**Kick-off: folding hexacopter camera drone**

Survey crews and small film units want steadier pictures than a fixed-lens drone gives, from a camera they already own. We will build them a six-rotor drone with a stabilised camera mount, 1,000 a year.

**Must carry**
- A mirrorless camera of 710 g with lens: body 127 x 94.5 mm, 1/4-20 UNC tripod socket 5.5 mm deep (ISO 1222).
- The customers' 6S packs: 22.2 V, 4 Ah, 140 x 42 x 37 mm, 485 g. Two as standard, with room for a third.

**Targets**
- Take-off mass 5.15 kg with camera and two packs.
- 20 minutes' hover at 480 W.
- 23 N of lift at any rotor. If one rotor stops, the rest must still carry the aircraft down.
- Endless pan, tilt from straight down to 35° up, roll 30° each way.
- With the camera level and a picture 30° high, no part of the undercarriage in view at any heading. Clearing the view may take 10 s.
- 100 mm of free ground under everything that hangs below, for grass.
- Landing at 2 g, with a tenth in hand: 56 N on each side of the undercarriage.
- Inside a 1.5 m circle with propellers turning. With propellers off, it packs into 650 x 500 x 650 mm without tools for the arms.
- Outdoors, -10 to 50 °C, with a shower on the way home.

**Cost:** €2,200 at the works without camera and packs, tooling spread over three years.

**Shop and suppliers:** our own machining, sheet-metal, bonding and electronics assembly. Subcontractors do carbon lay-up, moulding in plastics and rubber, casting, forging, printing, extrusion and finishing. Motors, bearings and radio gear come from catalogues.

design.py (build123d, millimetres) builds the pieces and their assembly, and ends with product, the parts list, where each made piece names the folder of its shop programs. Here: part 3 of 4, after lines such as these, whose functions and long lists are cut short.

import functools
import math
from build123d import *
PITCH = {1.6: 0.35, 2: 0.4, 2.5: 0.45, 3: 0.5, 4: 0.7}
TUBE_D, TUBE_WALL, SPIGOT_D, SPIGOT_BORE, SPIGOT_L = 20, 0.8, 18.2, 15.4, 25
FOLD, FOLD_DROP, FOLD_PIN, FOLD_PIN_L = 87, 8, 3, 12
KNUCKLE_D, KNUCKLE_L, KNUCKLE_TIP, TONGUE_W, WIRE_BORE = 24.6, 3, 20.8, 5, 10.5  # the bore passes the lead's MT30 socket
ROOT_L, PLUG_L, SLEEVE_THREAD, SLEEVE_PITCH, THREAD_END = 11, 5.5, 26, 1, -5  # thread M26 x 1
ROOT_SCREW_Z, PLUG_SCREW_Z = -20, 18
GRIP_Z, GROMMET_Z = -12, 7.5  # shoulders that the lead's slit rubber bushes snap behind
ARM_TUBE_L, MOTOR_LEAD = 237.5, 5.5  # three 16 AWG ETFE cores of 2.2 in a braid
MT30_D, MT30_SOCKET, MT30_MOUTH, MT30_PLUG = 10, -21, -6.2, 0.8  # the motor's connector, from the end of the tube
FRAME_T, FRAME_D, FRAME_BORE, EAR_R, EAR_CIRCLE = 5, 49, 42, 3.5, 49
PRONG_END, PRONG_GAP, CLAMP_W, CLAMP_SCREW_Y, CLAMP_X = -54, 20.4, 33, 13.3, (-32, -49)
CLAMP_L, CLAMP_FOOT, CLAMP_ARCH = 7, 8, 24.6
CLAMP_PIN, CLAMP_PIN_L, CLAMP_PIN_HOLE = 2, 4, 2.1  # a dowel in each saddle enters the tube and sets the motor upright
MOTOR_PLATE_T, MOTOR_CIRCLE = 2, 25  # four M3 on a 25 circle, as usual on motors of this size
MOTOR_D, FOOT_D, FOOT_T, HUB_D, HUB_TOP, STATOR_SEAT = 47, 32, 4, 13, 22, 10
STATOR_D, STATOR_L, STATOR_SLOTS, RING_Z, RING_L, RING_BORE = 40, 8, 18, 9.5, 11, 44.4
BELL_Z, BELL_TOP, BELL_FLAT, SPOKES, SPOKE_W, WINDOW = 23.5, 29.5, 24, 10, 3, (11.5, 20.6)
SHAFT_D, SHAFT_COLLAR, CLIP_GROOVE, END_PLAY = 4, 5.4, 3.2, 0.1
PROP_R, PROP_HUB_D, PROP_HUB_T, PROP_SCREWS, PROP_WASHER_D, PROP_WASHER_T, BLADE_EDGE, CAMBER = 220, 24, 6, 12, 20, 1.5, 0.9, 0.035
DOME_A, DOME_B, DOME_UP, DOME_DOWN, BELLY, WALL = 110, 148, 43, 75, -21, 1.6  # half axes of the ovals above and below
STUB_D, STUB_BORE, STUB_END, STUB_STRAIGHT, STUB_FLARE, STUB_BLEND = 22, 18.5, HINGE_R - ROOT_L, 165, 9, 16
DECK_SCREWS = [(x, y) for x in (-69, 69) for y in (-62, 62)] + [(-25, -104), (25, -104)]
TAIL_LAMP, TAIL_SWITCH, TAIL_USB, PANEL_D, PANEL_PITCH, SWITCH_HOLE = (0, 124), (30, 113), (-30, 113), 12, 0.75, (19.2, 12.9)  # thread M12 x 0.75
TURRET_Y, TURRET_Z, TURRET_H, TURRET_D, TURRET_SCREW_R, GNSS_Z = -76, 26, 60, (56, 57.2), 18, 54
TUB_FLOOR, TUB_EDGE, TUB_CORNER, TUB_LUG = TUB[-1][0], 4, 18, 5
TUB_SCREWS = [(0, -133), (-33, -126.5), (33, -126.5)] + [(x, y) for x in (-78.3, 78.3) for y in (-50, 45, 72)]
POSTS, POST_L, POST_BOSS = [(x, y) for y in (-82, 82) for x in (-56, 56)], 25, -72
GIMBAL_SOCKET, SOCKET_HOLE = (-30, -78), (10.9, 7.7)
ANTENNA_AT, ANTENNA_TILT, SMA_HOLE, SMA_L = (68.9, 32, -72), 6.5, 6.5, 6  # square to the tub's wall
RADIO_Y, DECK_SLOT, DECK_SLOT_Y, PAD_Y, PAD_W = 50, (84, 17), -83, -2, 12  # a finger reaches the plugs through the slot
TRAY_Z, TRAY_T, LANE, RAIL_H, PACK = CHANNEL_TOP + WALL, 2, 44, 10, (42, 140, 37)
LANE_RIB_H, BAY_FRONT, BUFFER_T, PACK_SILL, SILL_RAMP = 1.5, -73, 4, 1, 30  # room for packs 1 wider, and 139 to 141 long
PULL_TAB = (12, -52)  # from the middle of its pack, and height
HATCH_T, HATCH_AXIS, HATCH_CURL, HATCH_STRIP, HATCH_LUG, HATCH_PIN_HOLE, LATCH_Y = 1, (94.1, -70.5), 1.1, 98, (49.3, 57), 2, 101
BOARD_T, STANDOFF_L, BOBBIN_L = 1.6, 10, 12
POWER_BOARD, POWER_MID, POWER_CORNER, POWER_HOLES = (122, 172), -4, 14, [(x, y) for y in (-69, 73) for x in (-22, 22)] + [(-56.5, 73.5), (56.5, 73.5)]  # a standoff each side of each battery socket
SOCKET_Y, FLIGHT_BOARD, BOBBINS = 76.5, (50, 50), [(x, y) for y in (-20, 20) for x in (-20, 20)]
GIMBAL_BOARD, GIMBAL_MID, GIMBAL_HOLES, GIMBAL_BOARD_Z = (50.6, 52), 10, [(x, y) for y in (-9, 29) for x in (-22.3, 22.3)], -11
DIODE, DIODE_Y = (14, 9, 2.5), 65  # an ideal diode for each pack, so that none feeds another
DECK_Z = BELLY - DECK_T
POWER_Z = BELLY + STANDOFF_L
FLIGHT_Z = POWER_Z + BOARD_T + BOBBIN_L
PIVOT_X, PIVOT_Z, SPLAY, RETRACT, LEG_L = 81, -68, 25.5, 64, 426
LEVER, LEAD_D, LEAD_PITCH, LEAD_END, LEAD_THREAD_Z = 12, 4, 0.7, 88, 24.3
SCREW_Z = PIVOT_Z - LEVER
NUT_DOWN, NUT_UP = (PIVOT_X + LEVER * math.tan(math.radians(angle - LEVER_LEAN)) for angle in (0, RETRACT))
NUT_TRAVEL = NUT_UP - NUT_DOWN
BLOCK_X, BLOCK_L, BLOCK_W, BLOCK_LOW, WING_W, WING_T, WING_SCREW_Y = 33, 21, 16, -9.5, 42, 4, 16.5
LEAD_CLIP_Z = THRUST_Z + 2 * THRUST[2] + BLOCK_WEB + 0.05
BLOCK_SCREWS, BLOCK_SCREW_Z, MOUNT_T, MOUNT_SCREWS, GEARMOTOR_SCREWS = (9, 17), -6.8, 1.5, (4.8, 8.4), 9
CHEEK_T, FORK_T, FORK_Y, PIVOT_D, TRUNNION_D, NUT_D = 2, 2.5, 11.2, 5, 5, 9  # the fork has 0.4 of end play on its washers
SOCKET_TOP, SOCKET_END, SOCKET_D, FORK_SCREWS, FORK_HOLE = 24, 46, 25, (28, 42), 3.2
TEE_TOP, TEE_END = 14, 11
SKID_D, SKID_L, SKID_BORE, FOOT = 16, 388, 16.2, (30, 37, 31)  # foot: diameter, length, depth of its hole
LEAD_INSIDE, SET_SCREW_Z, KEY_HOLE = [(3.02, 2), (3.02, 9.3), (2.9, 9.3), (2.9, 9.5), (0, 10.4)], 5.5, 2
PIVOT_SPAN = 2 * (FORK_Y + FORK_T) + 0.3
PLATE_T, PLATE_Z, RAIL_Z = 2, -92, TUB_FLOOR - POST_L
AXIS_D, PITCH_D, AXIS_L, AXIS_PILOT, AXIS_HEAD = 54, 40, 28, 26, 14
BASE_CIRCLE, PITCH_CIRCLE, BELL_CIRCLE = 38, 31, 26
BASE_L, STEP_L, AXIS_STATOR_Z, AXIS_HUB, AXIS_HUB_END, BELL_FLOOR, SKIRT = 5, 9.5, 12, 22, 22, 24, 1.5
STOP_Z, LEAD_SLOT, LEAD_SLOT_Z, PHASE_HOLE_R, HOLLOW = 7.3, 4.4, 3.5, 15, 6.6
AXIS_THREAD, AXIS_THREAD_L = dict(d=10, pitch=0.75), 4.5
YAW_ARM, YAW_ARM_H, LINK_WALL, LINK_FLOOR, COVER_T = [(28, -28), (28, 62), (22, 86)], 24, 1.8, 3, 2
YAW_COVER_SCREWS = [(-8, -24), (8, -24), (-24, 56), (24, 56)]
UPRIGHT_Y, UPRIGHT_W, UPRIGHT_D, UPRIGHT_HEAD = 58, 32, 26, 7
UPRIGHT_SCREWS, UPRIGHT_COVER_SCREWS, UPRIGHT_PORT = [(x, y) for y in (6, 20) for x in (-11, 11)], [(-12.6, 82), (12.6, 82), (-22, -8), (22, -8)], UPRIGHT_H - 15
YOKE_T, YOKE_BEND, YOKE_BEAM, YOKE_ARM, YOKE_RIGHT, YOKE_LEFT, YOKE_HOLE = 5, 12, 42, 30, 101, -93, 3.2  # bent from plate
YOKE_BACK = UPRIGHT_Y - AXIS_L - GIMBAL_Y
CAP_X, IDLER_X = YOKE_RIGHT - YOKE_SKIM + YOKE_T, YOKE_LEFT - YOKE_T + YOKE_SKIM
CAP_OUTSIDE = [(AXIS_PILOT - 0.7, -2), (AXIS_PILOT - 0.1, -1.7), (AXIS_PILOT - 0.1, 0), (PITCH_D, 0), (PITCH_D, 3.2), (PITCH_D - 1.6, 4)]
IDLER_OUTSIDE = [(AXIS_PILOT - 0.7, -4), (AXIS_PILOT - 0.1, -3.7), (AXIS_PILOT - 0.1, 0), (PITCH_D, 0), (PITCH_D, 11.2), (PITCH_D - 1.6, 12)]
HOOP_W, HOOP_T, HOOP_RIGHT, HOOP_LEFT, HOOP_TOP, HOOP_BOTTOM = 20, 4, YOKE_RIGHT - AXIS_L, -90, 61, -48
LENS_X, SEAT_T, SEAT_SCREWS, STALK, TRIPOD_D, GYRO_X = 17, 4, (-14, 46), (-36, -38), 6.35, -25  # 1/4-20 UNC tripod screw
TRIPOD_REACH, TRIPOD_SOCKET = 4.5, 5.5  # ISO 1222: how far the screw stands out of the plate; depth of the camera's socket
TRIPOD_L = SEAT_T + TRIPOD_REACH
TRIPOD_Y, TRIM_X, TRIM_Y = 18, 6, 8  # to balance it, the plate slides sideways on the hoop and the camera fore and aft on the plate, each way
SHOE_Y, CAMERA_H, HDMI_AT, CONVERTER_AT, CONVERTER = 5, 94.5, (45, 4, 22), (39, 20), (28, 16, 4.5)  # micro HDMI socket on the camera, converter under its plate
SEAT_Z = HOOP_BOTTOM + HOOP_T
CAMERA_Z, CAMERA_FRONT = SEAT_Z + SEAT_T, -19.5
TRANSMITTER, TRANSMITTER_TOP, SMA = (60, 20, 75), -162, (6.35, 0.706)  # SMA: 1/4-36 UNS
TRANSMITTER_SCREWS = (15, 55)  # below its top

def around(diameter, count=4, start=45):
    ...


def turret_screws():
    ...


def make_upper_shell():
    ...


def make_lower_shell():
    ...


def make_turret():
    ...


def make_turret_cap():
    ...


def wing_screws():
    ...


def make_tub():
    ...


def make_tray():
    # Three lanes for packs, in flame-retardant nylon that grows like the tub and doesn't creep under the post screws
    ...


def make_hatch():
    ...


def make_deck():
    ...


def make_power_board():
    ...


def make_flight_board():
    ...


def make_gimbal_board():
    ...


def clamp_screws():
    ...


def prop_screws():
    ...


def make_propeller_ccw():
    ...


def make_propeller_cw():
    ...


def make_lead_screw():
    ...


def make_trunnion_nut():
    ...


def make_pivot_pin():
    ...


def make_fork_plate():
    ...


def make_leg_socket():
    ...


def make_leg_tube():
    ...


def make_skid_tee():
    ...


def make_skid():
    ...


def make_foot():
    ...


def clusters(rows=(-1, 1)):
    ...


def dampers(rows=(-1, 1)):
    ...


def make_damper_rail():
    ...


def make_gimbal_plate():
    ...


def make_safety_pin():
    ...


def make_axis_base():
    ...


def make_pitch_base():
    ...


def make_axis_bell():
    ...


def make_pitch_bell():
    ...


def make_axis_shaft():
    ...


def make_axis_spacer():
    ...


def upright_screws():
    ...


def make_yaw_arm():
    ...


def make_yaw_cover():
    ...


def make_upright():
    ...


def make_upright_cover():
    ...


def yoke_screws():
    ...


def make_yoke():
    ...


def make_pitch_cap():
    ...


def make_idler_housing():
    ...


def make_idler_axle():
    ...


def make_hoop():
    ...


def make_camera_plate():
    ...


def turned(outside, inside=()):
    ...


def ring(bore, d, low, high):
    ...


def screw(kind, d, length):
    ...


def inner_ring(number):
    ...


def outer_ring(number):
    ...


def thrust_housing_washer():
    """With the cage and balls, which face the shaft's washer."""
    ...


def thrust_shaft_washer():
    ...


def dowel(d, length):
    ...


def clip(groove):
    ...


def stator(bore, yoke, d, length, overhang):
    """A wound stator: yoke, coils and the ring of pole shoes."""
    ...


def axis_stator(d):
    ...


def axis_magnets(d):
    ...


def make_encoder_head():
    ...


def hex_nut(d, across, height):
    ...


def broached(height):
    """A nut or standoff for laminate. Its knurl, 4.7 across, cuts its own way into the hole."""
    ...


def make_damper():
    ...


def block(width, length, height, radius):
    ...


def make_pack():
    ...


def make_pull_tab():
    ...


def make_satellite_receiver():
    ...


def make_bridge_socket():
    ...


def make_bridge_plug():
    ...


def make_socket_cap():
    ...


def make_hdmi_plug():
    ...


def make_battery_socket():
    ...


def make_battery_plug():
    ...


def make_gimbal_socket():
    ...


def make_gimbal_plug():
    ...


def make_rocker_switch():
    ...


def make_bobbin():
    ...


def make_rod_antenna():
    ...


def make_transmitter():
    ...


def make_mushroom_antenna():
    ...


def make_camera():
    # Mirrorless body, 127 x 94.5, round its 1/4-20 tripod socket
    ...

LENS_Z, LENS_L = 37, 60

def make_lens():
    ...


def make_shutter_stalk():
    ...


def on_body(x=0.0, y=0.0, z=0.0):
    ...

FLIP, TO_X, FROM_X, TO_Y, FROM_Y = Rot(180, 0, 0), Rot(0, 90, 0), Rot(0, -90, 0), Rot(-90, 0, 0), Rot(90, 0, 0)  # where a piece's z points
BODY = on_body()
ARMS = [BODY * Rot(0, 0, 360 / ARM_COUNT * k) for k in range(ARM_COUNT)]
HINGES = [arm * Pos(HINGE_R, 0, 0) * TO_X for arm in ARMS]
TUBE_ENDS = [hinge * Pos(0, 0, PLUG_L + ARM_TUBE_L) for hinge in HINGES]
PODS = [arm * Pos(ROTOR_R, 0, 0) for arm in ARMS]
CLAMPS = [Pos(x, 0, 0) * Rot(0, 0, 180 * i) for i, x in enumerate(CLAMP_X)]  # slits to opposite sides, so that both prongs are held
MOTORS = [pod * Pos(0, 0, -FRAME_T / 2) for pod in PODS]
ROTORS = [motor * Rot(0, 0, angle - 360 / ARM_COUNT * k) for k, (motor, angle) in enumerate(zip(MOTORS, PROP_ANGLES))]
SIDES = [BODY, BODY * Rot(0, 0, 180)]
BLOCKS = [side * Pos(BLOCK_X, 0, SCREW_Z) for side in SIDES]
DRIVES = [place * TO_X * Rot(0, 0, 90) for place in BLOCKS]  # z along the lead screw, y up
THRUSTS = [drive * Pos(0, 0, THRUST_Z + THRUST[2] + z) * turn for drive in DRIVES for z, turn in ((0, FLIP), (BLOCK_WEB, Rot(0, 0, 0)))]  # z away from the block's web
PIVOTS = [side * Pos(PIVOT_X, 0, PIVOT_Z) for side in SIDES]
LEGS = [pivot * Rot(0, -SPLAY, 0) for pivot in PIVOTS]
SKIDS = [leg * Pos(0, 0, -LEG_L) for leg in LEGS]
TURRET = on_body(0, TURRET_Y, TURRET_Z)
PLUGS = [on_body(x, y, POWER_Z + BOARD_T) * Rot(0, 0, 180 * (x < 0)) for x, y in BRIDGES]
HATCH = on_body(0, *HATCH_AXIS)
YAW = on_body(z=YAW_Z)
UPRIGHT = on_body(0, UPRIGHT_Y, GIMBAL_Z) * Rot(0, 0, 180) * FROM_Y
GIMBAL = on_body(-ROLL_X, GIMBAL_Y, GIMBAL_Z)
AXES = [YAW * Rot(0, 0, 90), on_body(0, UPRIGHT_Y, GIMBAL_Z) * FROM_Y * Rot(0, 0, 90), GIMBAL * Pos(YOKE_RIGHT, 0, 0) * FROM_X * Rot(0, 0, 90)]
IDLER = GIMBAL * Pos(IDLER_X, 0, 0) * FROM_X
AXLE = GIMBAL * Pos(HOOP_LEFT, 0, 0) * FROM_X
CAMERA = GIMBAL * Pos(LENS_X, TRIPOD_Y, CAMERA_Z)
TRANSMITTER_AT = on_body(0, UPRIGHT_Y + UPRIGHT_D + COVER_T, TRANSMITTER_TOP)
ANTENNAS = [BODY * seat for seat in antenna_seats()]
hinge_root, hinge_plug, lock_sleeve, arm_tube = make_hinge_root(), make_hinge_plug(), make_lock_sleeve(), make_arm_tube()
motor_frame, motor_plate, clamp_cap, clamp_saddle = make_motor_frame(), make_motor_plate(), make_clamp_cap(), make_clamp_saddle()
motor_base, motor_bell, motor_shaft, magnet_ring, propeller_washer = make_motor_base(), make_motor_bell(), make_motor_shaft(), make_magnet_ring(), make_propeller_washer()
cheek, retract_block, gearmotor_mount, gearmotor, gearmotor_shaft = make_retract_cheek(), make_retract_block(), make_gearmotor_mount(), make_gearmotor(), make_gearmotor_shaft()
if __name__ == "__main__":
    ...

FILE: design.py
    lead_screw, trunnion_nut, pivot_pin, fork_plate, leg_socket = make_lead_screw(), make_trunnion_nut(), make_pivot_pin(), make_fork_plate(), make_leg_socket()
    leg_tube, tee, skid, foot = make_leg_tube(), make_skid_tee(), make_skid(), make_foot()
    rail, damper, safety_pin, pack, bobbin, rod_antenna = make_damper_rail(), make_damper(), make_safety_pin(), make_pack(), make_bobbin(), make_rod_antenna()
    battery_socket, battery_plug, standoff, pivot_washer = make_battery_socket(), make_battery_plug(), broached(STANDOFF_L), ring(5.3, 10, 0, 1)
    # Rubber bushes are drawn free, 3 to 4 % tight
    tube_bush = turned([(17.4, -3.5), (19, -2.7), (19, 0), (19.6, 0), (19.6, 0.8)], [(MT30_D + 1, -3.5), (MT30_D - 0.4, -2.7), (MT30_D - 0.4, 0.8)])  # shuts the tube and holds the mated connector in it
    motor_socket = turned([(MT30_D, MT30_SOCKET), (MT30_D, MT30_MOUTH)], [(0, MT30_MOUTH - 6), (7.6, MT30_MOUTH - 6), (7.6, MT30_MOUTH)])
    motor_plug = turned([(7.66, MT30_MOUTH - 5.8), (7.66, MT30_MOUTH), (MT30_D, MT30_MOUTH), (MT30_D, MT30_PLUG)])
    cord_grip = turned([(WIRE_BORE, -1.5), (11.4, -0.5), (11.4, 0), (WIRE_BORE + 0.3, 0), (WIRE_BORE + 0.3, 7)], [(MOTOR_LEAD, -1.5), (MOTOR_LEAD, 7)])  # keeps pull and rain out of the dome
    hinge_grommet = turned([(WIRE_BORE - 0.6, -6.5), (WIRE_BORE + 0.3, -5.5), (WIRE_BORE + 0.3, 0), (11.4, 0), (11.4, 0.5), (WIRE_BORE, 1.5)], [(8, -6.5), (7, -5.5), (7, 1.5)])  # the lead slides in it
    post = turned([(7, 0), (7, 5), (5.4, 8), (5.4, POST_L - 8), (7, POST_L - 5), (7, POST_L)], [(3, 0), (3, POST_L)])
    large_base, large_bell, axis_shaft, axis_spacer, shaft_nut = make_axis_base(), make_axis_bell(), make_axis_shaft(), make_axis_spacer(), hex_nut(AXIS_THREAD["d"], 13, 3)
    encoder_ring, encoder_head = ring(8.85, 13, -2, 0), make_encoder_head()

    bridge_socket, bridge_plug, pull_tab, housing_washer, shaft_washer = make_bridge_socket(), make_bridge_plug(), make_pull_tab(), thrust_housing_washer(), thrust_shaft_washer()

    assembly = Compound(children=[
        BODY * make_lower_shell(),  # Lower shell-1
        BODY * make_upper_shell(),  # Upper shell-1
        TURRET * make_turret(),  # Turret-1
        TURRET * Pos(0, 0, TURRET_H) * make_turret_cap(),  # Turret cap-1
        TURRET * Pos(0, 0, GNSS_Z) * make_satellite_receiver(),  # Satellite receiver-1
        *[TURRET * Pos(x, y, -WALL) * FLIP * screw("tapping", 2.2, 9.5) for x, y in turret_screws()],  # Turret screw
        on_body(*TAIL_LAMP, BELLY) * FLIP * turned([(PANEL_D, -10), (PANEL_D, 0), (16, 0), (16, 2), (11, 5)]),  # Status lamp-1
        on_body(*TAIL_SWITCH, BELLY) * FLIP * make_rocker_switch(),  # Power switch-1
        on_body(*TAIL_USB, BELLY) * FLIP * turned([(PANEL_D, -14), (PANEL_D, 0), (15, 0), (15, 1.5)], [(0, -5), (8, -5), (8, 1.5)]),  # USB socket-1
        *[on_body(*at, BELLY + WALL) * hex_nut(PANEL_D, 14, 2) for at in (TAIL_LAMP, TAIL_USB)],  # Panel nut
        on_body(z=DECK_Z) * make_deck(),  # Deck-1
        *[on_body(x, y, DECK_Z) * FLIP * screw("tapping", 2.2, 9.5) for x, y in DECK_SCREWS],  # Deck screw
        on_body(0, LATCH_Y, BELLY) * broached(1.5),  # Latch nut-1
        *[on_body(x, y, BELLY) * standoff for x, y in POWER_HOLES],  # Standoff
        on_body(0, PAD_Y, DECK_Z) * FLIP * block(3 * LANE, PAD_W, 6.4, 0.5),  # Battery pad-1
        on_body(z=POWER_Z) * make_power_board(),  # Power board-1
        *[on_body(x, y, POWER_Z + BOARD_T) * screw("button", 3, 6) for x, y in POWER_HOLES],  # Power board screw
        *[on_body(x, SOCKET_Y, POWER_Z - 14) * battery_socket for x in (-LANE, LANE, 0)],  # Battery socket
        on_body(0, SOCKET_Y, POWER_Z - 14) * make_socket_cap(),  # Socket cap-1
        *[on_body(x, DIODE_Y, POWER_Z + BOARD_T) * block(*DIODE, 0.5) for x in (-LANE, LANE, 0)],  # Pack diode
        *[place * bridge_socket for place in PLUGS],  # Bridge socket
        *[place * bridge_plug for place in PLUGS],  # Bridge plug
        *[on_body(x, y, POWER_Z + BOARD_T) * bobbin for x, y in BOBBINS],  # Rubber mount
        *[on_body(x, y, POWER_Z) * FLIP * screw("button", 3, 6) for x, y in BOBBINS],  # Mount screw
        on_body(z=FLIGHT_Z) * make_flight_board(),  # Flight board-1
        *[on_body(x, y, FLIGHT_Z + BOARD_T) * screw("button", 3, 6) for x, y in BOBBINS],  # Flight board screw
        BODY * make_tub(),  # Tub-1
        *[on_body(x, y, BELLY - TUB_LUG) * FLIP * screw("tapping", 2.2, 13) for x, y in TUB_SCREWS],  # Tub screw
        on_body(0, RADIO_Y, TUB_FLOOR + WALL) * block(42, 26, 7, 2),  # Radio receiver-1
        BODY * make_tray(),  # Battery tray-1
        on_body(0, BAY_FRONT, TRAY_Z + TRAY_T + 6) * TO_Y * block(3 * LANE - 4, 7, BUFFER_T, 0.5),  # Battery buffer-1
        *[on_body(x, y, POST_BOSS + TRAY_T) * screw("cap", 3, 16) for x, y in POSTS],  # Post screw
        *[on_body(x, y, RAIL_Z) * post for x, y in POSTS],  # Post
        *[on_body(x, 0, TRAY_Z + TRAY_T) * pack for x in (-LANE, LANE)],  # Battery
        *[on_body(x + PULL_TAB[0], PACK[1] / 2, PULL_TAB[1]) * pull_tab for x in (-LANE, LANE)],  # Pull tab
        *[on_body(x, SOCKET_Y, POWER_Z - 14) * battery_plug for x in (-LANE, LANE)],  # Battery plug
        HATCH * make_hatch(),  # Hatch-1
        *[HATCH * Pos(side * HATCH_LUG[1], 0, 0) * Rot(0, -90 * side, 0) * turned([(2.1, 0), (2, 10), (2, 19.8), (1.6, 20)]) for side in (1, -1)],  # Hatch pin
        on_body(0, LATCH_Y, DECK_Z - HATCH_T) * FLIP * screw("knurled", 3, 5),  # Latch screw-1
        on_body(*GIMBAL_SOCKET, TUB_FLOOR) * make_gimbal_socket(),  # Gimbal socket-1
        on_body(*GIMBAL_SOCKET, TUB_FLOOR) * make_gimbal_plug(),  # Gimbal plug-1
        *[seat * rod_antenna for seat in ANTENNAS],  # Rod antenna
        *[seat * Pos(-WALL, 0, 0) * FROM_X * Rot(0, 0, 30) * hex_nut(SMA[0], 8, 2) for seat in ANTENNAS],  # Antenna nut

        *[hinge * hinge_root for hinge in HINGES],  # Hinge root
        *[hinge * Pos(0, 0, GRIP_Z) * cord_grip for hinge in HINGES],  # Cord grip
        *[hinge * Pos(side * STUB_D / 2, 0, ROOT_SCREW_Z) * Rot(0, 90 * side, 0) * screw("wafer", 2.5, 5) for hinge in HINGES for side in (1, -1)],  # Root screw
        *[hinge * Pos(FOLD_DROP, -FOLD_PIN_L / 2, 0) * TO_Y * dowel(FOLD_PIN, FOLD_PIN_L) for hinge in HINGES],  # Hinge pin
        *[hinge * hinge_plug for hinge in HINGES],  # Hinge plug
        *[hinge * Pos(0, 0, GROMMET_Z) * hinge_grommet for hinge in HINGES],  # Hinge grommet
        *[hinge * Pos(side * TUBE_D / 2, 0, PLUG_SCREW_Z) * Rot(0, 90 * side, 0) * screw("wafer", 2.5, 4) for hinge in HINGES for side in (1, -1)],  # Plug screw
        *[hinge * lock_sleeve for hinge in HINGES],  # Lock sleeve
        *[hinge * Pos(0, 0, PLUG_L) * arm_tube for hinge in HINGES],  # Arm tube
        *[end * tube_bush for end in TUBE_ENDS],  # Tube bush
        *[end * motor_socket for end in TUBE_ENDS],  # Motor socket
        *[end * motor_plug for end in TUBE_ENDS],  # Motor plug
        *[pod * motor_frame for pod in PODS],  # Motor frame
        *[pod * clamp * clamp_cap for pod in PODS[:4] for clamp in CLAMPS],  # Clamp cap
        *[pod * clamp * FLIP * clamp_saddle for pod in PODS[:4] for clamp in CLAMPS],  # Clamp saddle
        *[pod * clamp * clamp_cap for pod in PODS[4:] for clamp in CLAMPS],  # Front clamp cap
        *[pod * clamp * FLIP * clamp_saddle for pod in PODS[4:] for clamp in CLAMPS],  # Front clamp saddle
        *[pod * Pos(x, y, CLAMP_FOOT) * screw("cap", 2.5, 16) for pod in PODS for x, y in clamp_screws()],  # Clamp screw
        *[pod * Pos(x, 0, -CLAMP_ARCH / 2) * dowel(CLAMP_PIN, CLAMP_PIN_L) for pod in PODS for x in CLAMP_X],  # Clamp pin
        *[motor * Pos(0, 0, -MOTOR_PLATE_T) * motor_plate for motor in MOTORS],  # Motor plate
        *[motor * Pos(x, y, -MOTOR_PLATE_T) * FLIP * screw("button", 2.5, 6) for motor in MOTORS for x, y in around(EAR_CIRCLE)],  # Motor plate screw
        *[motor * Pos(x, y, -MOTOR_PLATE_T) * FLIP * screw("button", 3, 6) for motor in MOTORS for x, y in around(MOTOR_CIRCLE)],  # Motor screw
        *[motor * motor_base for motor in MOTORS],  # Motor base
        *[motor * Pos(0, 0, STATOR_SEAT) * stator(HUB_D, 23, STATOR_D, STATOR_L, 2.2) for motor in MOTORS],  # Motor stator
        *[motor * Pos(0, 0, z) * outer_ring("684") for motor in MOTORS for z in (0, HUB_TOP - 4)],  # Motor bearing outer
        *[motor * Pos(0, 0, z) * inner_ring("684") for motor in MOTORS for z in (0, HUB_TOP - 4)],  # Motor bearing inner
        *[rotor * motor_shaft for rotor in ROTORS],  # Motor shaft
        *[rotor * Pos(0, 0, -END_PLAY - 0.62) * clip(CLIP_GROOVE) for rotor in ROTORS],  # Motor clip
        *[rotor * motor_bell for rotor in ROTORS],  # Motor bell
        *[rotor * Pos(0, 0, RING_Z) * magnet_ring for rotor in ROTORS],  # Motor magnet ring
        *[rotor * Pos(0, 0, BELL_TOP) * make_propeller_ccw() for rotor in ROTORS[::2]],  # Propeller CCW
        *[rotor * Pos(0, 0, BELL_TOP) * make_propeller_cw() for rotor in ROTORS[1::2]],  # Propeller CW
        *[rotor * Pos(0, 0, BELL_TOP + PROP_HUB_T) * propeller_washer for rotor in ROTORS],  # Propeller washer
        *[rotor * Pos(x, y, BELL_TOP + PROP_HUB_T + PROP_WASHER_T) * screw("cap", 3, 12) for rotor in ROTORS for x, y in prop_screws()],  # Propeller screw

        *[side * Pos(0, -BLOCK_W / 2, 0) * FROM_Y * cheek for side in SIDES],  # Retract cheek
        *[place * retract_block for place in BLOCKS],  # Retract block
        *[place * Pos(x, side * (BLOCK_W / 2 + CHEEK_T), BLOCK_SCREW_Z) * Rot(-90 * side, 0, 0) * screw("button", 2.5, 6) for place in BLOCKS for side in (-1, 1) for x in BLOCK_SCREWS],  # Cheek screw
        *[on_body(x, y, TRAY_Z) * screw("wafer", 3, 6) for x, y in wing_screws()],  # Retract screw
        *[drive * Pos(0, 0, -MOUNT_T) * gearmotor_mount for drive in DRIVES],  # Gearmotor mount
        *[drive * Pos(side * MOUNT_SCREWS[0], MOUNT_SCREWS[1], -MOUNT_T) * FLIP * screw("cap", 2, 6) for drive in DRIVES for side in (-1, 1)],  # Gearmotor mount screw
        *[drive * Pos(0, 0, -MOUNT_T) * gearmotor for drive in DRIVES],  # Gearmotor
        *[drive * Pos(0, 0, -MOUNT_T) * gearmotor_shaft for drive in DRIVES],  # Gearmotor shaft
        *[drive * Pos(side * GEARMOTOR_SCREWS / 2, 0, 0) * screw("cap", 1.6, 3) for drive in DRIVES for side in (-1, 1)],  # Gearmotor screw
        *[drive * lead_screw for drive in DRIVES],  # Lead screw
        *[drive * Pos(0, 4, SET_SCREW_Z) * TO_Y * screw("set", 2, 3) for drive in DRIVES],  # Set screw
        *[place * housing_washer for place in THRUSTS],  # Lead bearing outer
        *[place * shaft_washer for place in THRUSTS],  # Lead bearing inner
        *[drive * Pos(0, 0, LEAD_CLIP_Z + 0.02) * Rot(0, 0, 90) * clip(CLIP_GROOVE) for drive in DRIVES],  # Lead clip
        *[side * Pos(NUT_DOWN, 0, SCREW_Z) * TO_Y * trunnion_nut for side in SIDES],  # Trunnion nut
        *[pivot * Pos(0, -PIVOT_SPAN / 2, 0) * TO_Y * pivot_pin for pivot in PIVOTS],  # Pivot pin
        *[pivot * Pos(0, PIVOT_SPAN / 2 + 0.05, 0) * TO_Y * Rot(0, 0, 180) * clip(4) for pivot in PIVOTS],  # Pivot clip
        *[pivot * Pos(0, y, 0) * TO_Y * pivot_washer for pivot in PIVOTS for y in (-BLOCK_W / 2 - CHEEK_T - 1, BLOCK_W / 2 + CHEEK_T)],  # Pivot washer
        *[leg * Pos(0, y, 0) * FROM_Y * fork_plate for leg in LEGS for y in (-FORK_Y, FORK_Y + FORK_T)],  # Fork plate
        *[leg * Pos(0, side * (FORK_Y + FORK_T), -u) * Rot(-90 * side, 0, 0) * screw("button", 3, 8) for leg in LEGS for side in (-1, 1) for u in FORK_SCREWS],  # Fork screw
        *[leg * leg_socket for leg in LEGS],  # Leg socket
        *[place * Pos(0, 0, TEE_TOP) * leg_tube for place in SKIDS],  # Leg tube
        *[place * Pos(TUBE_D / 2, 0, 0) * TO_X * screw("wafer", 2.5, 4) for place in SKIDS],  # Leg screw
        *[place * tee for place in SKIDS],  # Skid tee
        *[place * Pos(0, -SKID_L / 2, 0) * TO_Y * skid for place in SKIDS],  # Skid
        *[place * Pos(0, side * (SKID_L / 2 - FOOT[2]), 0) * Rot(-90 * side, 0, 0) * foot for place in SKIDS for side in (-1, 1)],  # Foot

        *[side * Pos(0, 0, RAIL_Z - PLATE_T) * rail for side in SIDES[::-1]],  # Damper rail
        *[on_body(x, y, RAIL_Z - PLATE_T) * FLIP * screw("button", 3, 8) for x, y in POSTS],  # Rail screw
        *[on_body(x, y, RAIL_Z) * damper for x, y in dampers()],  # Damper
        *[on_body(x, y, PLATE_Z) * safety_pin for x, y in clusters()],  # Safety pin
        *[on_body(x, y, PLATE_Z + PLATE_T) * hex_nut(3, 5.5, 4) for x, y in clusters()],  # Safety nut
        on_body(z=PLATE_Z) * make_gimbal_plate(),  # Gimbal plate-1
        *[on_body(x, y, PLATE_Z + PLATE_T) * screw("button", 3, 6) for x, y in around(BELL_CIRCLE, 4, 0)],  # Yaw bell screw
        *[axis * large_base for axis in AXES[:2]],  # Axis base
        *[axis * large_bell for axis in AXES[:2]],  # Axis bell
        *[axis * Pos(0, 0, AXIS_STATOR_Z) * axis_stator(AXIS_D) for axis in AXES[:2]],  # Axis stator
        *[axis * axis_magnets(AXIS_D) for axis in AXES[:2]],  # Axis magnet ring
        AXES[2] * make_pitch_base(),  # Pitch base-1
        AXES[2] * make_pitch_bell(),  # Pitch bell-1
        AXES[2] * Pos(0, 0, AXIS_STATOR_Z) * axis_stator(PITCH_D),  # Pitch stator-1
        AXES[2] * axis_magnets(PITCH_D),  # Pitch magnet ring-1
        *[axis * axis_shaft for axis in AXES],  # Axis shaft
        *[axis * Pos(0, 0, AXIS_HUB_END) * axis_spacer for axis in AXES],  # Axis spacer
        *[axis * Pos(0, 0, z) * outer_ring("6800") for axis in AXES for z in (4, 17)],  # Axis bearing outer
        *[axis * Pos(0, 0, z) * inner_ring("6800") for axis in AXES for z in (4, 17)],  # Axis bearing inner
        *[axis * Pos(0, 0, 1) * shaft_nut for axis in AXES],  # Shaft nut
        *[axis * encoder_ring for axis in AXES],  # Encoder ring
        *[axis * encoder_head for axis in AXES],  # Encoder head
        *[axis * Pos(0, d / 2 - 6.2, STOP_Z) * TO_Y * dowel(2, 6) for axis, d in zip(AXES[1:], (AXIS_D, PITCH_D))],  # Stop pin
        *[axis * Pos(x, y, -LINK_FLOOR) * FLIP * screw("cap", 3, 10) for axis in AXES[:2] for x, y in around(BASE_CIRCLE)],  # Axis base screw
        YAW * turned([(6.5, 18), (6.5, 36)], [(4.1, 18), (4.1, 22), (0, 22)]),  # Slip ring-1
        YAW * turned([(4, GIMBAL_BOARD_Z - BOARD_T), (4, 21.9)]),  # Slip ring rotor-1
        YAW * make_yaw_arm(),  # Yaw arm-1
        YAW * Pos(0, 0, GIMBAL_BOARD_Z) * Rot(0, 180, 0) * make_gimbal_board(),  # Gimbal board-1
        *[YAW * Pos(x, y, GIMBAL_BOARD_Z - BOARD_T) * FLIP * screw("cap", 2, 6) for x, y in GIMBAL_HOLES],  # Gimbal board screw
        YAW * Pos(0, 0, -YAW_ARM_H - COVER_T) * make_yaw_cover(),  # Yaw cover-1
        *[YAW * Pos(x, y, -YAW_ARM_H - COVER_T) * FLIP * screw("sunk", 2, 6) for x, y in YAW_COVER_SCREWS],  # Yaw cover screw
        UPRIGHT * make_upright(),  # Upright-1
        *[YAW * Pos(x, y, 0) * screw("button", 3, 8) for x, y in upright_screws()],  # Upright screw
        UPRIGHT * Pos(0, 0, UPRIGHT_D) * make_upright_cover(),  # Upright cover-1
        *[UPRIGHT * Pos(x, y, UPRIGHT_D + COVER_T) * screw("sunk", 2, 6) for x, y in UPRIGHT_COVER_SCREWS],  # Upright cover screw
        TRANSMITTER_AT * make_transmitter(),  # Video transmitter-1
        *[TRANSMITTER_AT * Pos(0, -COVER_T, -below) * FROM_Y * screw("button", 3, 6) for below in TRANSMITTER_SCREWS],  # Transmitter screw
        TRANSMITTER_AT * Pos(TRANSMITTER[0] / 2, TRANSMITTER[1] / 2, 8 - TRANSMITTER[2]) * make_mushroom_antenna(),  # Video antenna-1
        GIMBAL * make_yoke(),  # Yoke-1
        *[GIMBAL * Pos(x, YOKE_BACK - YOKE_T, z) * FROM_Y * screw("sunk", 3, 8) for x, z in yoke_screws()],  # Yoke screw
        GIMBAL * Pos(CAP_X, 0, 0) * TO_X * make_pitch_cap(),  # Pitch cap-1
        *[GIMBAL * Pos(CAP_X + CAP_OUTSIDE[-1][1], y, z) * TO_X * screw("sunk", 3, 16) for y, z in around(PITCH_CIRCLE)],  # Pitch cap screw
        IDLER * make_idler_housing(),  # Idler housing-1
        *[IDLER * Pos(x, y, IDLER_OUTSIDE[-1][1]) * screw("sunk", 3, 16) for x, y in around(PITCH_CIRCLE)],  # Idler screw
        IDLER * Pos(0, 0, -3.5) * outer_ring("6800"),  # Idler bearing outer-1
        IDLER * Pos(0, 0, -3.5) * inner_ring("6800"),  # Idler bearing inner-1
        AXLE * make_idler_axle(),  # Idler axle-1
        AXLE * Pos(0, 0, -HOOP_T) * FLIP * ring(4.3, 9, 0, 0.8),  # Axle washer-1
        AXLE * Pos(0, 0, -HOOP_T - 0.8) * FLIP * screw("button", 4, 8),  # Axle screw-1
        GIMBAL * make_hoop(),  # Hoop-1
        *[GIMBAL * Pos(HOOP_RIGHT - HOOP_T, 0, side * BELL_CIRCLE / 2) * FROM_X * screw("button", 3, 8) for side in (1, -1)],  # Hoop screw
        GIMBAL * Pos(0, 0, SEAT_Z) * make_camera_plate(),  # Camera plate-1
        *[GIMBAL * Pos(x, 0, HOOP_BOTTOM) * FLIP * ring(3.2, 7, 0, 0.5) for x in SEAT_SCREWS],  # Hoop washer
        *[GIMBAL * Pos(x, 0, HOOP_BOTTOM - 0.5) * FLIP * screw("button", 3, 8) for x in SEAT_SCREWS],  # Camera plate screw
        GIMBAL * Pos(*STALK, SEAT_Z) * make_shutter_stalk(),  # Shutter stalk-1
        GIMBAL * Pos(GYRO_X, 0, HOOP_TOP) * block(40, 16, 3.5, 3),  # Camera gyro-1
        CAMERA * make_camera(),  # Camera-1
        CAMERA * Pos(0, CAMERA_FRONT - 4, LENS_Z) * FROM_Y * make_lens(),  # Lens-1
        CAMERA * Pos(*HDMI_AT) * make_hdmi_plug(),  # HDMI plug-1
        GIMBAL * Pos(*CONVERTER_AT, SEAT_Z) * FLIP * block(*CONVERTER, 1.5),  # Video converter-1
        CAMERA * Pos(0, 0, -SEAT_T) * FLIP * screw("button", TRIPOD_D, TRIPOD_L),  # Tripod screw-1
        CAMERA * Pos(0, SHOE_Y - TRIPOD_Y, CAMERA_H + 8) * screw("knurled", 4, 8),  # Shoe screw-1
    ])

    # ---- The product
    def nth(name, k=0, each=1):
        """The copies of a piece that belong to the k-th arm, leg or axis."""
        return [f"{name}-{k * each + i + 1}" for i in range(each)]

    def copies(k=0, **counts):
        return [copy for name, each in counts.items() for copy in nth(name.replace("_", " "), k, each)]

    def point(place, x=0.0, y=0.0, z=0.0):
        return [round(v, 3) for v in (place * Pos(x, y, z)).position]

    def way(place, x=0.0, y=0.0, z=0.0):
        return [round(v, 5) for v in (place * Pos(x, y, z)).position - place.position]

    def put(what, place, x, y, z, travel, **more):
        return {"put": [what] if isinstance(what, str) else what, "from": way(place, x, y, z), "travel": travel, **more}

    def group(name, first, *steps):
        return {"group": name, "steps": [{"put": [first]}, *steps]}

    def made(material, finish, *names, **more):
        return {name: {"folder": name.lower().replace(" ", "_"), "material": material, "finish": finish, **more} for name in names}

    def standard(size, *names):
        return {name: {"bought": size, **({"finish": "blackened steel"} if size.startswith(("ISO", "TAP")) else {})} for name in names}

    def locked(size, *names):
        """Screws that are bought with a nylon locking patch: the whole aircraft shakes."""
        return standard(f"{size} with nylon thread lock patch", *names)

    def unit(what, material, finish, grams, *names, **more):
        return {name: {"bought": what, "material": material, "finish": finish, "grams": grams, **more} for name in names}

    def thread(male, d, pitch, start, end):
        return {"male": male, "d": d, "pitch": pitch, "from": list(start), "to": list(end)}

    ALU, STRONG, NYLON, STEEL = "aluminium 6061-T6", "aluminium 7075-T6", "PA6-GF30", "stainless steel 303"
    BLACK, CARBON, GLOSS, MATT, RED = "#151618 anodised aluminium", "#232528 anodised aluminium", "#121417 plastic", "#2a2c2e plastic", "#c01f1a anodised aluminium"
    ROTOR_MOTOR = "frameless brushless outrunner motor 4008, 22.2 V, 340 rpm/V, 450 W, sensorless"
    AXIS_MOTOR, PITCH_MOTOR = "frameless brushless gimbal motor 4610, 22.2 V, 30 ohms, 0.2 N m", "frameless brushless gimbal motor 3210, 22.2 V, 30 ohms, 0.1 N m"
    GEARMOTOR, ENCODER, SLIP_RING = "N20 DC gear motor 12 V 100:1, 300 rpm, 0.06 N m, with suppression capacitor", "magnetic ring encoder kit 14 bit 3.3 V", "capsule slip ring 6.5 mm, 8 ways, 1 A each"
    MIRRORLESS = "mirrorless camera with wide angle lens and its own cell"
    pieces = {
        **made(NYLON, GLOSS, "Lower shell", "Upper shell"), **made(NYLON, MATT, "Tub", "Propeller CCW", "Propeller CW"),
        **made("ASA", GLOSS, "Turret", "Turret cap"), **made("PA6-GF30 V0", MATT, "Battery tray"), **made("phenolic laminate", MATT, "Deck"), **made("foam", "#252525 rubber", "Foot"),
        **made("FR4", "green", "Power board", "Flight board", "Gimbal board"), **made("aluminium 5052-H32", BLACK, "Hatch", "Yoke"),
        **made(STRONG, CARBON, "Arm tube", "Leg tube", "Skid", "Motor plate", "Propeller washer", "Retract cheek", "Fork plate", "Damper rail", "Gimbal plate"),
        **made(STRONG, BLACK, "Hinge plug"), **made(ALU, BLACK, "Motor frame", "Clamp cap", "Clamp saddle", "Motor base", "Retract block", "Gearmotor mount", "Leg socket", "Skid tee"),
        **made(ALU, BLACK, "Axis base", "Axis bell", "Pitch base", "Pitch bell", "Yaw arm", "Yaw cover", "Upright", "Upright cover", "Pitch cap", "Idler housing", "Hoop", "Camera plate"),
        **made(ALU, "#4a4d52 anodised aluminium", "Motor bell"), **made(STEEL, "stainless steel", "Motor shaft", "Pivot pin"), **made(ALU, "aluminium", "Axis spacer", "Idler axle"),
        "Front clamp cap": {"folder": "clamp_cap", "material": ALU, "finish": RED}, "Front clamp saddle": {"folder": "clamp_saddle", "material": ALU, "finish": RED},
        **made(STRONG, BLACK, "Hinge root", threads=[thread(True, SLEEVE_THREAD, SLEEVE_PITCH, (0, 0, -ROOT_L), (0, 0, THREAD_END))]),
        **made(ALU, BLACK, "Lock sleeve", threads=[thread(False, SLEEVE_THREAD, SLEEVE_PITCH, (0, 0, -ROOT_L), (0, 0, -3))]),
        **made(STEEL, "stainless steel", "Lead screw", threads=[thread(True, LEAD_D, LEAD_PITCH, (0, 0, LEAD_THREAD_Z), (0, 0, LEAD_END - BLOCK_X))]),
        **made("brass C360", "brass", "Trunnion nut", threads=[thread(False, LEAD_D, LEAD_PITCH, (-NUT_D / 2, 0, 0), (NUT_D / 2, 0, 0))]),
        **made(STRONG, "aluminium", "Axis shaft", threads=[thread(True, *AXIS_THREAD.values(), (0, 0, 0), (0, 0, AXIS_THREAD_L))]),
        **made(ALU, BLACK, "Safety pin", threads=[thread(True, 3, PITCH[3], (0, 0, 1), (0, 0, 7))]), **standard("ISO10511 M3", "Safety nut"),
        **standard("TAPPING 2.2x9.5", "Turret screw", "Deck screw"), **standard("TAPPING 2.2x13", "Tub screw"),
        **locked("ISO7380 M3x6", "Power board screw", "Mount screw", "Flight board screw", "Motor screw", "Yaw bell screw", "Transmitter screw"),
        **locked("ISO7380 M3x8", "Fork screw", "Rail screw", "Upright screw", "Hoop screw", "Camera plate screw"), **locked("ISO7380 M4x8", "Axle screw"),
        **locked("ISO7380 M2.5x6", "Motor plate screw", "Cheek screw"), **locked("ISO4762 M2.5x16", "Clamp screw"), **locked("ISO4762 M3x16", "Post screw"),
        **locked("ISO4762 M3x12", "Propeller screw"), **locked("ISO4762 M3x10", "Axis base screw"), **locked("ISO4762 M2x6", "Gearmotor mount screw", "Gimbal board screw"), **locked("ISO4762 M1.6x3", "Gearmotor screw"),
        **locked("ISO10642 M2x6", "Yaw cover screw", "Upright cover screw"), **locked("ISO10642 M3x8", "Yoke screw"), **locked("ISO10642 M3x16", "Pitch cap screw", "Idler screw"),

        **locked("ISO4026 M2x3", "Set screw"), **unit("hardened stainless dowel pin ISO 8734 3x12", "stainless steel", "steel", 0.66, "Hinge pin"), **standard("ISO2338 2x6", "Stop pin"),
        **standard("DIN6799 3.2", "Motor clip", "Lead clip"), **standard("DIN6799 4", "Pivot clip"), **standard("NYLON M5", "Pivot washer"), **standard("ISO7089 M4", "Axle washer"), **standard("ISO7089 M3", "Hoop washer"),
        **standard("BEARING 684", "Motor bearing outer", "Motor bearing inner"),
        **unit("thrust ball bearing F4-9M, 4 x 9 x 4", "steel", "steel", 0.6, "Lead bearing outer", "Lead bearing inner"), **unit("dowel pin 2x4", "stainless steel", "blackened steel", 0.1, "Clamp pin"),
        **standard("BEARING 6800", "Axis bearing outer", "Axis bearing inner", "Idler bearing outer", "Idler bearing inner"),
        **standard("SWITCH rocker", "Power switch"), **unit("half-length grooved pin 2x20", "stainless steel", "steel", 0.5, "Hatch pin"),
        **unit("knurled broaching nut M3 for laminates", "stainless steel", "steel", 0.3, "Latch nut", threads=[thread(False, 3, PITCH[3], (0, 0, -1.5), (0, 0, 1.5))]),
        **unit("knurled broaching standoff M3x10 for laminates", "stainless steel", "steel", 1.5, "Standoff", threads=[thread(False, 3, PITCH[3], (0, 0, -1.5), (0, 0, STANDOFF_L))]),
        **unit("wafer head screw M2.5x4 with nylon thread lock patch", "stainless steel", "blackened steel", 0.2, "Plug screw", "Leg screw", threads=[thread(True, 2.5, PITCH[2.5], (0, 0, 0), (0, 0, -4))]),
        **unit("wafer head screw M2.5x5 with nylon thread lock patch", "stainless steel", "blackened steel", 0.25, "Root screw", threads=[thread(True, 2.5, PITCH[2.5], (0, 0, 0), (0, 0, -5))]),
        **unit("wafer head screw M3x6 with nylon thread lock patch", "stainless steel", "blackened steel", 0.4, "Retract screw", threads=[thread(True, 3, PITCH[3], (0, 0, 0), (0, 0, -6))]),
        **unit("knurled thumb screw M3x5 with nylon thread lock patch", "aluminium", BLACK, 1.6, "Latch screw", threads=[thread(True, 3, PITCH[3], (0, 0, 0), (0, 0, -5))]),
        **unit("knurled thumb screw M4x8 with nylon thread lock patch", "aluminium", BLACK, 1.9, "Shoe screw", threads=[thread(True, 4, PITCH[4], (0, 0, 0), (0, 0, -8))]),
        **unit("button head socket camera screw 1/4-20 UNC x 8.5 mm with nylon thread lock patch", "stainless steel", "blackened steel", 3.6, "Tripod screw", threads=[thread(True, TRIPOD_D, 1.27, (0, 0, 0), (0, 0, -TRIPOD_L))]),
        **unit("panel nut M10x0.75, 13 across flats", "brass", "nickel", 1.7, "Shaft nut", threads=[thread(False, *AXIS_THREAD.values(), (0, 0, 0), (0, 0, 3))]),
        **unit("round threaded spacer M3x25", "aluminium", BLACK, 1.6, "Post", threads=[thread(False, 3, PITCH[3], (0, 0, 0), (0, 0, POST_L))]),
        **unit("rubber vibration mount M3, 7 x 12", "rubber", "black rubber", 1.2, "Rubber mount", threads=[thread(False, 3, PITCH[3], (0, 0, z), (0, 0, z + 5.2)) for z in (0, BOBBIN_L - 5.2)]),
        **unit("silicone gimbal damper ball 14 mm", "silicone", "black rubber", 1, "Damper"), **unit("slit rubber sleeve grommet for a 10.5 mm hole", "rubber EPDM", "black rubber", 0.3, "Hinge grommet"),
        **unit("slit rubber cord grip bush for a 10.5 mm hole and 5.5 mm cord", "rubber EPDM", "black rubber", 0.7, "Cord grip"),
        **unit("slit rubber end bush for a 20 mm tube", "rubber EPDM", "black rubber", 1, "Tube bush"),
        **unit("MT30 socket, 3 ways, 30 A peak", "PA6", MATT, 1.4, "Motor socket"), **unit("MT30 plug, 3 ways, 30 A peak", "PA6", MATT, 1.2, "Motor plug"),
        **unit("MR30 board socket, 3 ways, 30 A peak", "PA6", "yellow plastic", 1.3, "Bridge socket"), **unit("MR30 plug, 3 ways, 30 A peak", "PA6", "yellow plastic", 1.3, "Bridge plug"),
        **unit("self-adhesive foam strip 12 x 6.4", "foam", "black rubber", 0.8, "Battery pad"), **unit("self-adhesive foam strip 7 x 4", "foam", "black rubber", 0.3, "Battery buffer"),
        **unit("self-adhesive webbing pull loop, 10 wide", "fabric", "red rubber", 0.4, "Pull tab"), **unit("XT60 insulating cap", "silicone", "black rubber", 0.6, "Socket cap"),
        **unit("HDMI to composite video converter module 12 V 1 W", "FR4", MATT, 5, "Video converter"), **unit("angled micro HDMI plug for a flat lead", "PA6", MATT, 1, "HDMI plug"),
        **unit(ROTOR_MOTOR, "copper", "copper", 52, "Motor stator"), **unit(ROTOR_MOTOR, "steel", BLACK, 26, "Motor magnet ring"),
        **unit(AXIS_MOTOR, "copper", "copper", 64, "Axis stator"), **unit(AXIS_MOTOR, "steel", "nickel", 26, "Axis magnet ring"),
        **unit(PITCH_MOTOR, "copper", "copper", 26, "Pitch stator"), **unit(PITCH_MOTOR, "steel", "nickel", 18, "Pitch magnet ring"),
        **unit(GEARMOTOR, "steel", "zinc steel", 9, "Gearmotor", threads=[thread(False, 1.6, PITCH[1.6], (x, 0, 0), (x, 0, -3)) for x in (-GEARMOTOR_SCREWS / 2, GEARMOTOR_SCREWS / 2)]),
        **unit(GEARMOTOR, "steel", "steel", 0.7, "Gearmotor shaft"), **unit(ENCODER, "ferrite", MATT, 0.6, "Encoder ring"), **unit(ENCODER, "FR4", "green plastic", 0.9, "Encoder head"),
        **unit(SLIP_RING, "PBT", MATT, 1.5, "Slip ring", "Slip ring rotor"),
        **unit("lithium polymer battery 6S 22.2 V 4 Ah 8C, with protection and thermistor", "lithium polymer", "#30343a plastic", 485, "Battery"),
        **unit("XT60 board socket 60 A", "PA6", "yellow plastic", 4, "Battery socket"), **unit("ideal diode module with current sensor, 40 A", "FR4", MATT, 1, "Pack diode"), **unit("XT60 plug 60 A", "PA6", "yellow plastic", 5, "Battery plug"),
        **unit("satellite receiver and compass module 5 V 0.3 W", "FR4", MATT, 22, "Satellite receiver"), **unit("12 channel 2.4 GHz radio receiver 5 V 0.3 W", "ABS", MATT, 11, "Radio receiver"),
        **unit("RGB panel lamp 12 mm 5 V 0.5 W", "PC", "clear", 3, "Status lamp", threads=[thread(True, PANEL_D, PANEL_PITCH, (0, 0, 0), (0, 0, -10))]),
        **unit("USB panel socket 12 mm", "PA6", MATT, 4, "USB socket", threads=[thread(True, PANEL_D, PANEL_PITCH, (0, 0, 0), (0, 0, -14))]),
        **unit("panel nut M12x0.75, 14 across flats", "brass", "nickel", 1, "Panel nut", threads=[thread(False, PANEL_D, PANEL_PITCH, (0, 0, 0), (0, 0, 2))]),
        **unit("latching panel socket, 4 ways, 3 mm pitch, 5 A", "PA6", MATT, 1.2, "Gimbal socket"), **unit("latching cable plug, 4 ways, 3 mm pitch, 5 A", "PA6", MATT, 0.9, "Gimbal plug"),
        **unit("2.4 GHz rod antenna with SMA bulkhead", "TPU", GLOSS, 8, "Rod antenna", threads=[thread(True, *SMA, (0, 0, 0), (-SMA_L, 0, 0))]),
        **unit("SMA bulkhead nut 1/4-36 UNS", "brass", "brass", 0.4, "Antenna nut", threads=[thread(False, *SMA, (0, 0, 0), (0, 0, 2))]),
        **unit("5.8 GHz mushroom antenna, SMA", "ABS", MATT, 14, "Video antenna", threads=[thread(True, *SMA, (0, 0, 0), (-6, 0, 0))]),
        **unit("5.8 GHz video transmitter 12 V 3 W", "aluminium", BLACK, 66, "Video transmitter",
               threads=[thread(False, *SMA, *[(TRANSMITTER[0] / 2 - x, TRANSMITTER[1] / 2, 8 - TRANSMITTER[2]) for x in (0, 6)]),
                        *[thread(False, 3, PITCH[3], (0, 0, -below), (0, 5.5, -below)) for below in TRANSMITTER_SCREWS]]),
        **unit("gyro and accelerometer module 3.3 V", "ABS", MATT, 3, "Camera gyro"),
        **unit("infrared shutter trigger on an M5 stalk, 3.3 V", "ABS", MATT, 2, "Shutter stalk", threads=[thread(True, 5, 0.8, (0, 0, 0), (0, 0, SEAT_T))]),
        **unit(MIRRORLESS, "magnesium", "#1a1b1d plastic", 474, "Camera", threads=[thread(False, TRIPOD_D, 1.27, (0, 0, 0), (0, 0, TRIPOD_SOCKET))]),
        **unit(MIRRORLESS, "glass", "#1d1f22 plastic", 236, "Lens"),
    }

    bodies, joins, joints, stops, loops, couples, drives, cables, order = {"frame": ["Lower shell-1"]}, [], [], [], [], [], [], [], []

    def join(how, first, others):
        joins.extend([first, other, how] for other in ([others] if isinstance(others, str) else others))

    def hinge(name, on, moves, place, axis, **more):
        joints.append({"name": name, "type": "hinge", "on": on, "moves": moves, "at": point(place), "axis": way(place, *axis), **more})

    def via(body, place, *stations):
        """Stations of a cable on one body: each a point and a heading."""
        return [[body, point(place, *station[:3]), way(place, *Vector(station[3:]).normalized())] for station in stations]

    def cable(d, *stretches, finish="black rubber"):
        cables.append({"d": d, "finish": finish, "through": sum(stretches, [])})

    # Dome
    join("glue", "Upper shell-1", "Lower shell-1")  # toughened epoxy on plasma-treated faces, 3400 mm2; lifted by one motor the seam carries 700 N of shear
    for half in ("Upper shell-1", "Lower shell-1"):
        join("glue", half, nth("Hinge root", 0, 6))
    join("snap", "Power switch-1", "Lower shell-1")
    join("glue", "Turret-1", ["Turret cap-1", "Satellite receiver-1"])
    join("glue", "Turret-1", "Upper shell-1")  # polyurethane sealant fills the ring gap up to the bead, so that no rain enters the well
    join("press", "Deck-1", ["Latch nut-1", *nth("Standoff", 0, 6)])
    join("glue", "Deck-1", "Battery pad-1")
    join("solder", "Power board-1", [*nth("Battery socket", 0, 3), *nth("Bridge socket", 0, 6), *nth("Pack diode", 0, 3)])
    join("press", "Socket cap-1", "Battery socket-3")  # covers the live pins while the third lane is empty
    order += [{"put": ["Lower shell-1"]}, put("Upper shell-1", BODY, 0, 0, 1, 30)]
    for n, arm in enumerate(ARMS, 1):
        join("press", f"Bridge socket-{n}", f"Bridge plug-{n}")  # held by its contacts' springs
        order += [put(f"Hinge root-{n}", arm, 1, 0, 0, 30), put(f"Cord grip-{n}", arm, 1, 0, 0, 20)]  # the lead is fed out through the root first, and the slit grip closes round it
    order += [put(nth("Root screw", 0, 12)[1::2], BODY, 0, 0, 1, 10), put(nth("Root screw", 0, 12)[::2], BODY, 0, 0, -1, 10),
              group("turret", "Turret-1", put("Satellite receiver-1", BODY, 0, 0, 1, 20), put("Turret cap-1", BODY, 0, 0, 1, 20)),
              put("@turret", BODY, 0, 0, 1, 30), put(nth("Turret screw", 0, 3), BODY, 0, 0, -1, 15), put(["Status lamp-1", "Power switch-1", "USB socket-1"], BODY, 0, 0, -1, 25),
              *[{"put": [nut], "path": [[0, 0, 14], [0, -70, 0], [0, 0, -40]]} for nut in nth("Panel nut", 0, 2)],
              group("boards", "Power board-1", put(nth("Battery socket", 0, 3), BODY, 0, 0, -1, 10), put([*nth("Bridge socket", 0, 6), *nth("Pack diode", 0, 3)], BODY, 0, 0, 1, 10),
                    put(nth("Rubber mount", 0, 4), BODY, 0, 0, 1, 10), put(nth("Mount screw", 0, 4), BODY, 0, 0, -1, 10),
                    put("Flight board-1", BODY, 0, 0, 1, 10), put(nth("Flight board screw", 0, 4), BODY, 0, 0, 1, 10)),
              group("deck", "Deck-1", put([*nth("Standoff", 0, 6), "Latch nut-1"], BODY, 0, 0, 1, 15), put("Battery pad-1", BODY, 0, 0, -1, 10),
                    put("@boards", BODY, 0, 0, 1, 20), put(nth("Power board screw", 0, 6), BODY, 0, 0, 1, 10), put("Socket cap-1", BODY, 0, 0, -1, 10),
                    put(nth("Bridge plug", 0, 6), BODY, 0, 0, 1, 10)),  # the leads' slack lets the deck hang 60 under the belly while they are plugged
              put("@deck", BODY, 0, 0, -1, 60), put(nth("Deck screw", 0, 6), BODY, 0, 0, -1, 15)]

    # Retracts and tub
    for s, (side, drive, leg) in enumerate(zip(SIDES, DRIVES, LEGS)):
        n = s + 1
        outer, inner, forks, fork_screws = nth("Lead bearing outer", s, 2), nth("Lead bearing inner", s, 2), nth("Fork plate", s, 2), nth("Fork screw", s, 4)
        bodies[f"leg {n}"] = copies(s, Leg_socket=1, Fork_plate=2, Fork_screw=4, Leg_tube=1, Leg_screw=1, Skid_tee=1, Skid=1, Foot=2)
        bodies[f"nut {n}"] = copies(s, Trunnion_nut=1)
        bodies[f"lead screw {n}"] = copies(s, Lead_screw=1, Gearmotor_shaft=1, Set_screw=1, Lead_bearing_inner=2, Lead_clip=1)
        join("glue", f"Retract block-{n}", outer)  # outer rings sit in retaining compound, here and in the motors
        join("glue", f"Lead screw-{n}", inner)
        join("glue", f"Leg tube-{n}", copies(s, Leg_socket=1, Skid_tee=1))
        join("glue", f"Skid-{n}", f"Skid tee-{n}")
        join("glue", f"Skid-{n}", nth("Foot", s, 2))
        hinge(f"retract {n}", "frame", f"leg {n}", PIVOTS[s], (0, -1, 0), range=[0, RETRACT])
        hinge(f"lead screw {n}", "frame", f"lead screw {n}", drive, (0, 0, 1))
        joints.append({"name": f"nut {n}", "type": "slide", "on": "frame", "moves": f"nut {n}", "at": point(side, NUT_DOWN, 0, SCREW_Z), "axis": way(side, 1), "range": [0, NUT_TRAVEL]})
        stops += [{"joint": f"nut {n}", "at": end, "between": [f"Trunnion nut-{n}", "Retract cheek-1"]} for end in (0, NUT_TRAVEL)]
        loops.append({"between": [f"leg {n}", f"nut {n}"], "type": "slot", "at": point(side, NUT_DOWN, 0, SCREW_Z), "axis": way(side, 0, 1), "along": way(side, *Vector(NUT_DOWN - PIVOT_X, 0, -LEVER).normalized())})
        couples.append({"follows": f"lead screw {n}", "drive": f"nut {n}", "ratio": -360 / LEAD_PITCH, "between": [f"Lead screw-{n}", f"Trunnion nut-{n}"]})
        drives.append({"joint": f"retract {n}", "by": copies(s, Gearmotor=1, Gearmotor_shaft=1), "rated": 1.5, "peak": 1.9, "speed": 11.5, "brake": False})  # 5.6 s a stroke; 175 N on the screw at the bridge's 0.49 A; the screw locks itself
        order += [group(f"gearmotor {n}", f"Gearmotor mount-{n}", put(copies(s, Gearmotor=1, Gearmotor_shaft=1), drive, 0, 0, -1, 15), put(nth("Gearmotor screw", s, 2), drive, 0, 0, 1, 10),
                        put(f"Lead screw-{n}", drive, 0, 0, 1, 15), put(f"Set screw-{n}", drive, 0, 1, 0, 8)),
                  group(f"drive {n}", f"Retract block-{n}", put([outer[0], inner[0]], drive, 0, 0, -1, 25), put(f"@gearmotor {n}", drive, 0, 0, -1, 60), put(nth("Gearmotor mount screw", s, 2), drive, 0, 0, -1, 10),
                        put([outer[1], inner[1]], drive, 0, 0, 1, 40), put(f"Lead clip-{n}", drive, 0, -1, 0, 12), put(f"Trunnion nut-{n}", drive, 0, 0, 1, 30))]
    cheek_screws = nth("Cheek screw", 0, 8)
    join("press", "Tub-1", [*nth("Hatch pin", 0, 2)])
    join("glue", "Tub-1", "Radio receiver-1")  # on foam tape
    join("glue", "Battery tray-1", "Battery buffer-1")
    join("snap", "Gimbal socket-1", ["Tub-1", "Gimbal plug-1"])
    order += [group("retracts", "Retract cheek-1", put(["@drive 1", "@drive 2"], BODY, 0, 1, 0, 25), put([cheek_screws[i] for i in (0, 1, 6, 7)], BODY, 0, -1, 0, 10),
                    put("Retract cheek-2", BODY, 0, 1, 0, 20), put(cheek_screws[2:6], BODY, 0, 1, 0, 10)),
              group("tub", "Tub-1", put("@retracts", BODY, 0, 0, -1, 30), put(nth("Retract screw", 0, 4), BODY, 0, 0, 1, 10), put("Gimbal socket-1", BODY, 0, 0, -1, 15),
                    *[put(f"Rod antenna-{i + 1}", seat, 1, 0, 0, 15) for i, seat in enumerate(ANTENNAS)], *[put(f"Antenna nut-{i + 1}", seat, -1, 0, 0, 10) for i, seat in enumerate(ANTENNAS)],
                    put("Radio receiver-1", BODY, 0, 0, 1, 60),
                    put("Battery tray-1", BODY, 0, 0, 1, 60), put("Battery buffer-1", BODY, 0, 1, 0, 10), put(nth("Post", 0, 4), BODY, 0, 0, -1, 10),
                    put(nth("Post screw", 0, 4), BODY, 0, 0, 1, 20)),
              put("@tub", BODY, 0, 0, -1, 60), put(nth("Tub screw", 0, len(TUB_SCREWS)), BODY, 0, 0, -1, 30)]  # its four leads are plugged while it hangs 60 low
    for s, leg in enumerate(LEGS):
        n, forks, fork_screws, washers = s + 1, nth("Fork plate", s, 2), nth("Fork screw", s, 4), nth("Pivot washer", s, 2)
        order += [group(f"leg {n}", f"Skid tee-{n}", put(f"Skid-{n}", leg, 0, 1, 0, 220), put(f"Foot-{2 * s + 1}", leg, 0, -1, 0, 40), put(f"Foot-{2 * s + 2}", leg, 0, 1, 0, 40),
                        *[put(copy, leg, 0, 0, 1, 30) for copy in copies(s, Leg_tube=1, Leg_socket=1)], put(nth("Leg screw", s, 1), leg, 1, 0, 0, 10),
                        put(forks[0], leg, 0, -1, 0, 10), put(fork_screws[:2], leg, 0, -1, 0, 12)),
                  put(washers[0], leg, 0, -1, 0, 8), put(washers[1], leg, 0, 1, 0, 8),
                  {"put": [f"@leg {n}"], "path": [way(leg, 0, -4, 0), way(leg, 0, 0, -60)]}, put(forks[1], leg, 0, 1, 0, 6), put(fork_screws[2:], leg, 0, 1, 0, 12),
                  put(f"Pivot pin-{n}", leg, 0, -1, 0, 35), put(f"Pivot clip-{n}", SIDES[s], 1, 0, 0, 12)]

    # Arms and rotors
    SLEEVE_OFF = 205 * 360 / SLEEVE_PITCH
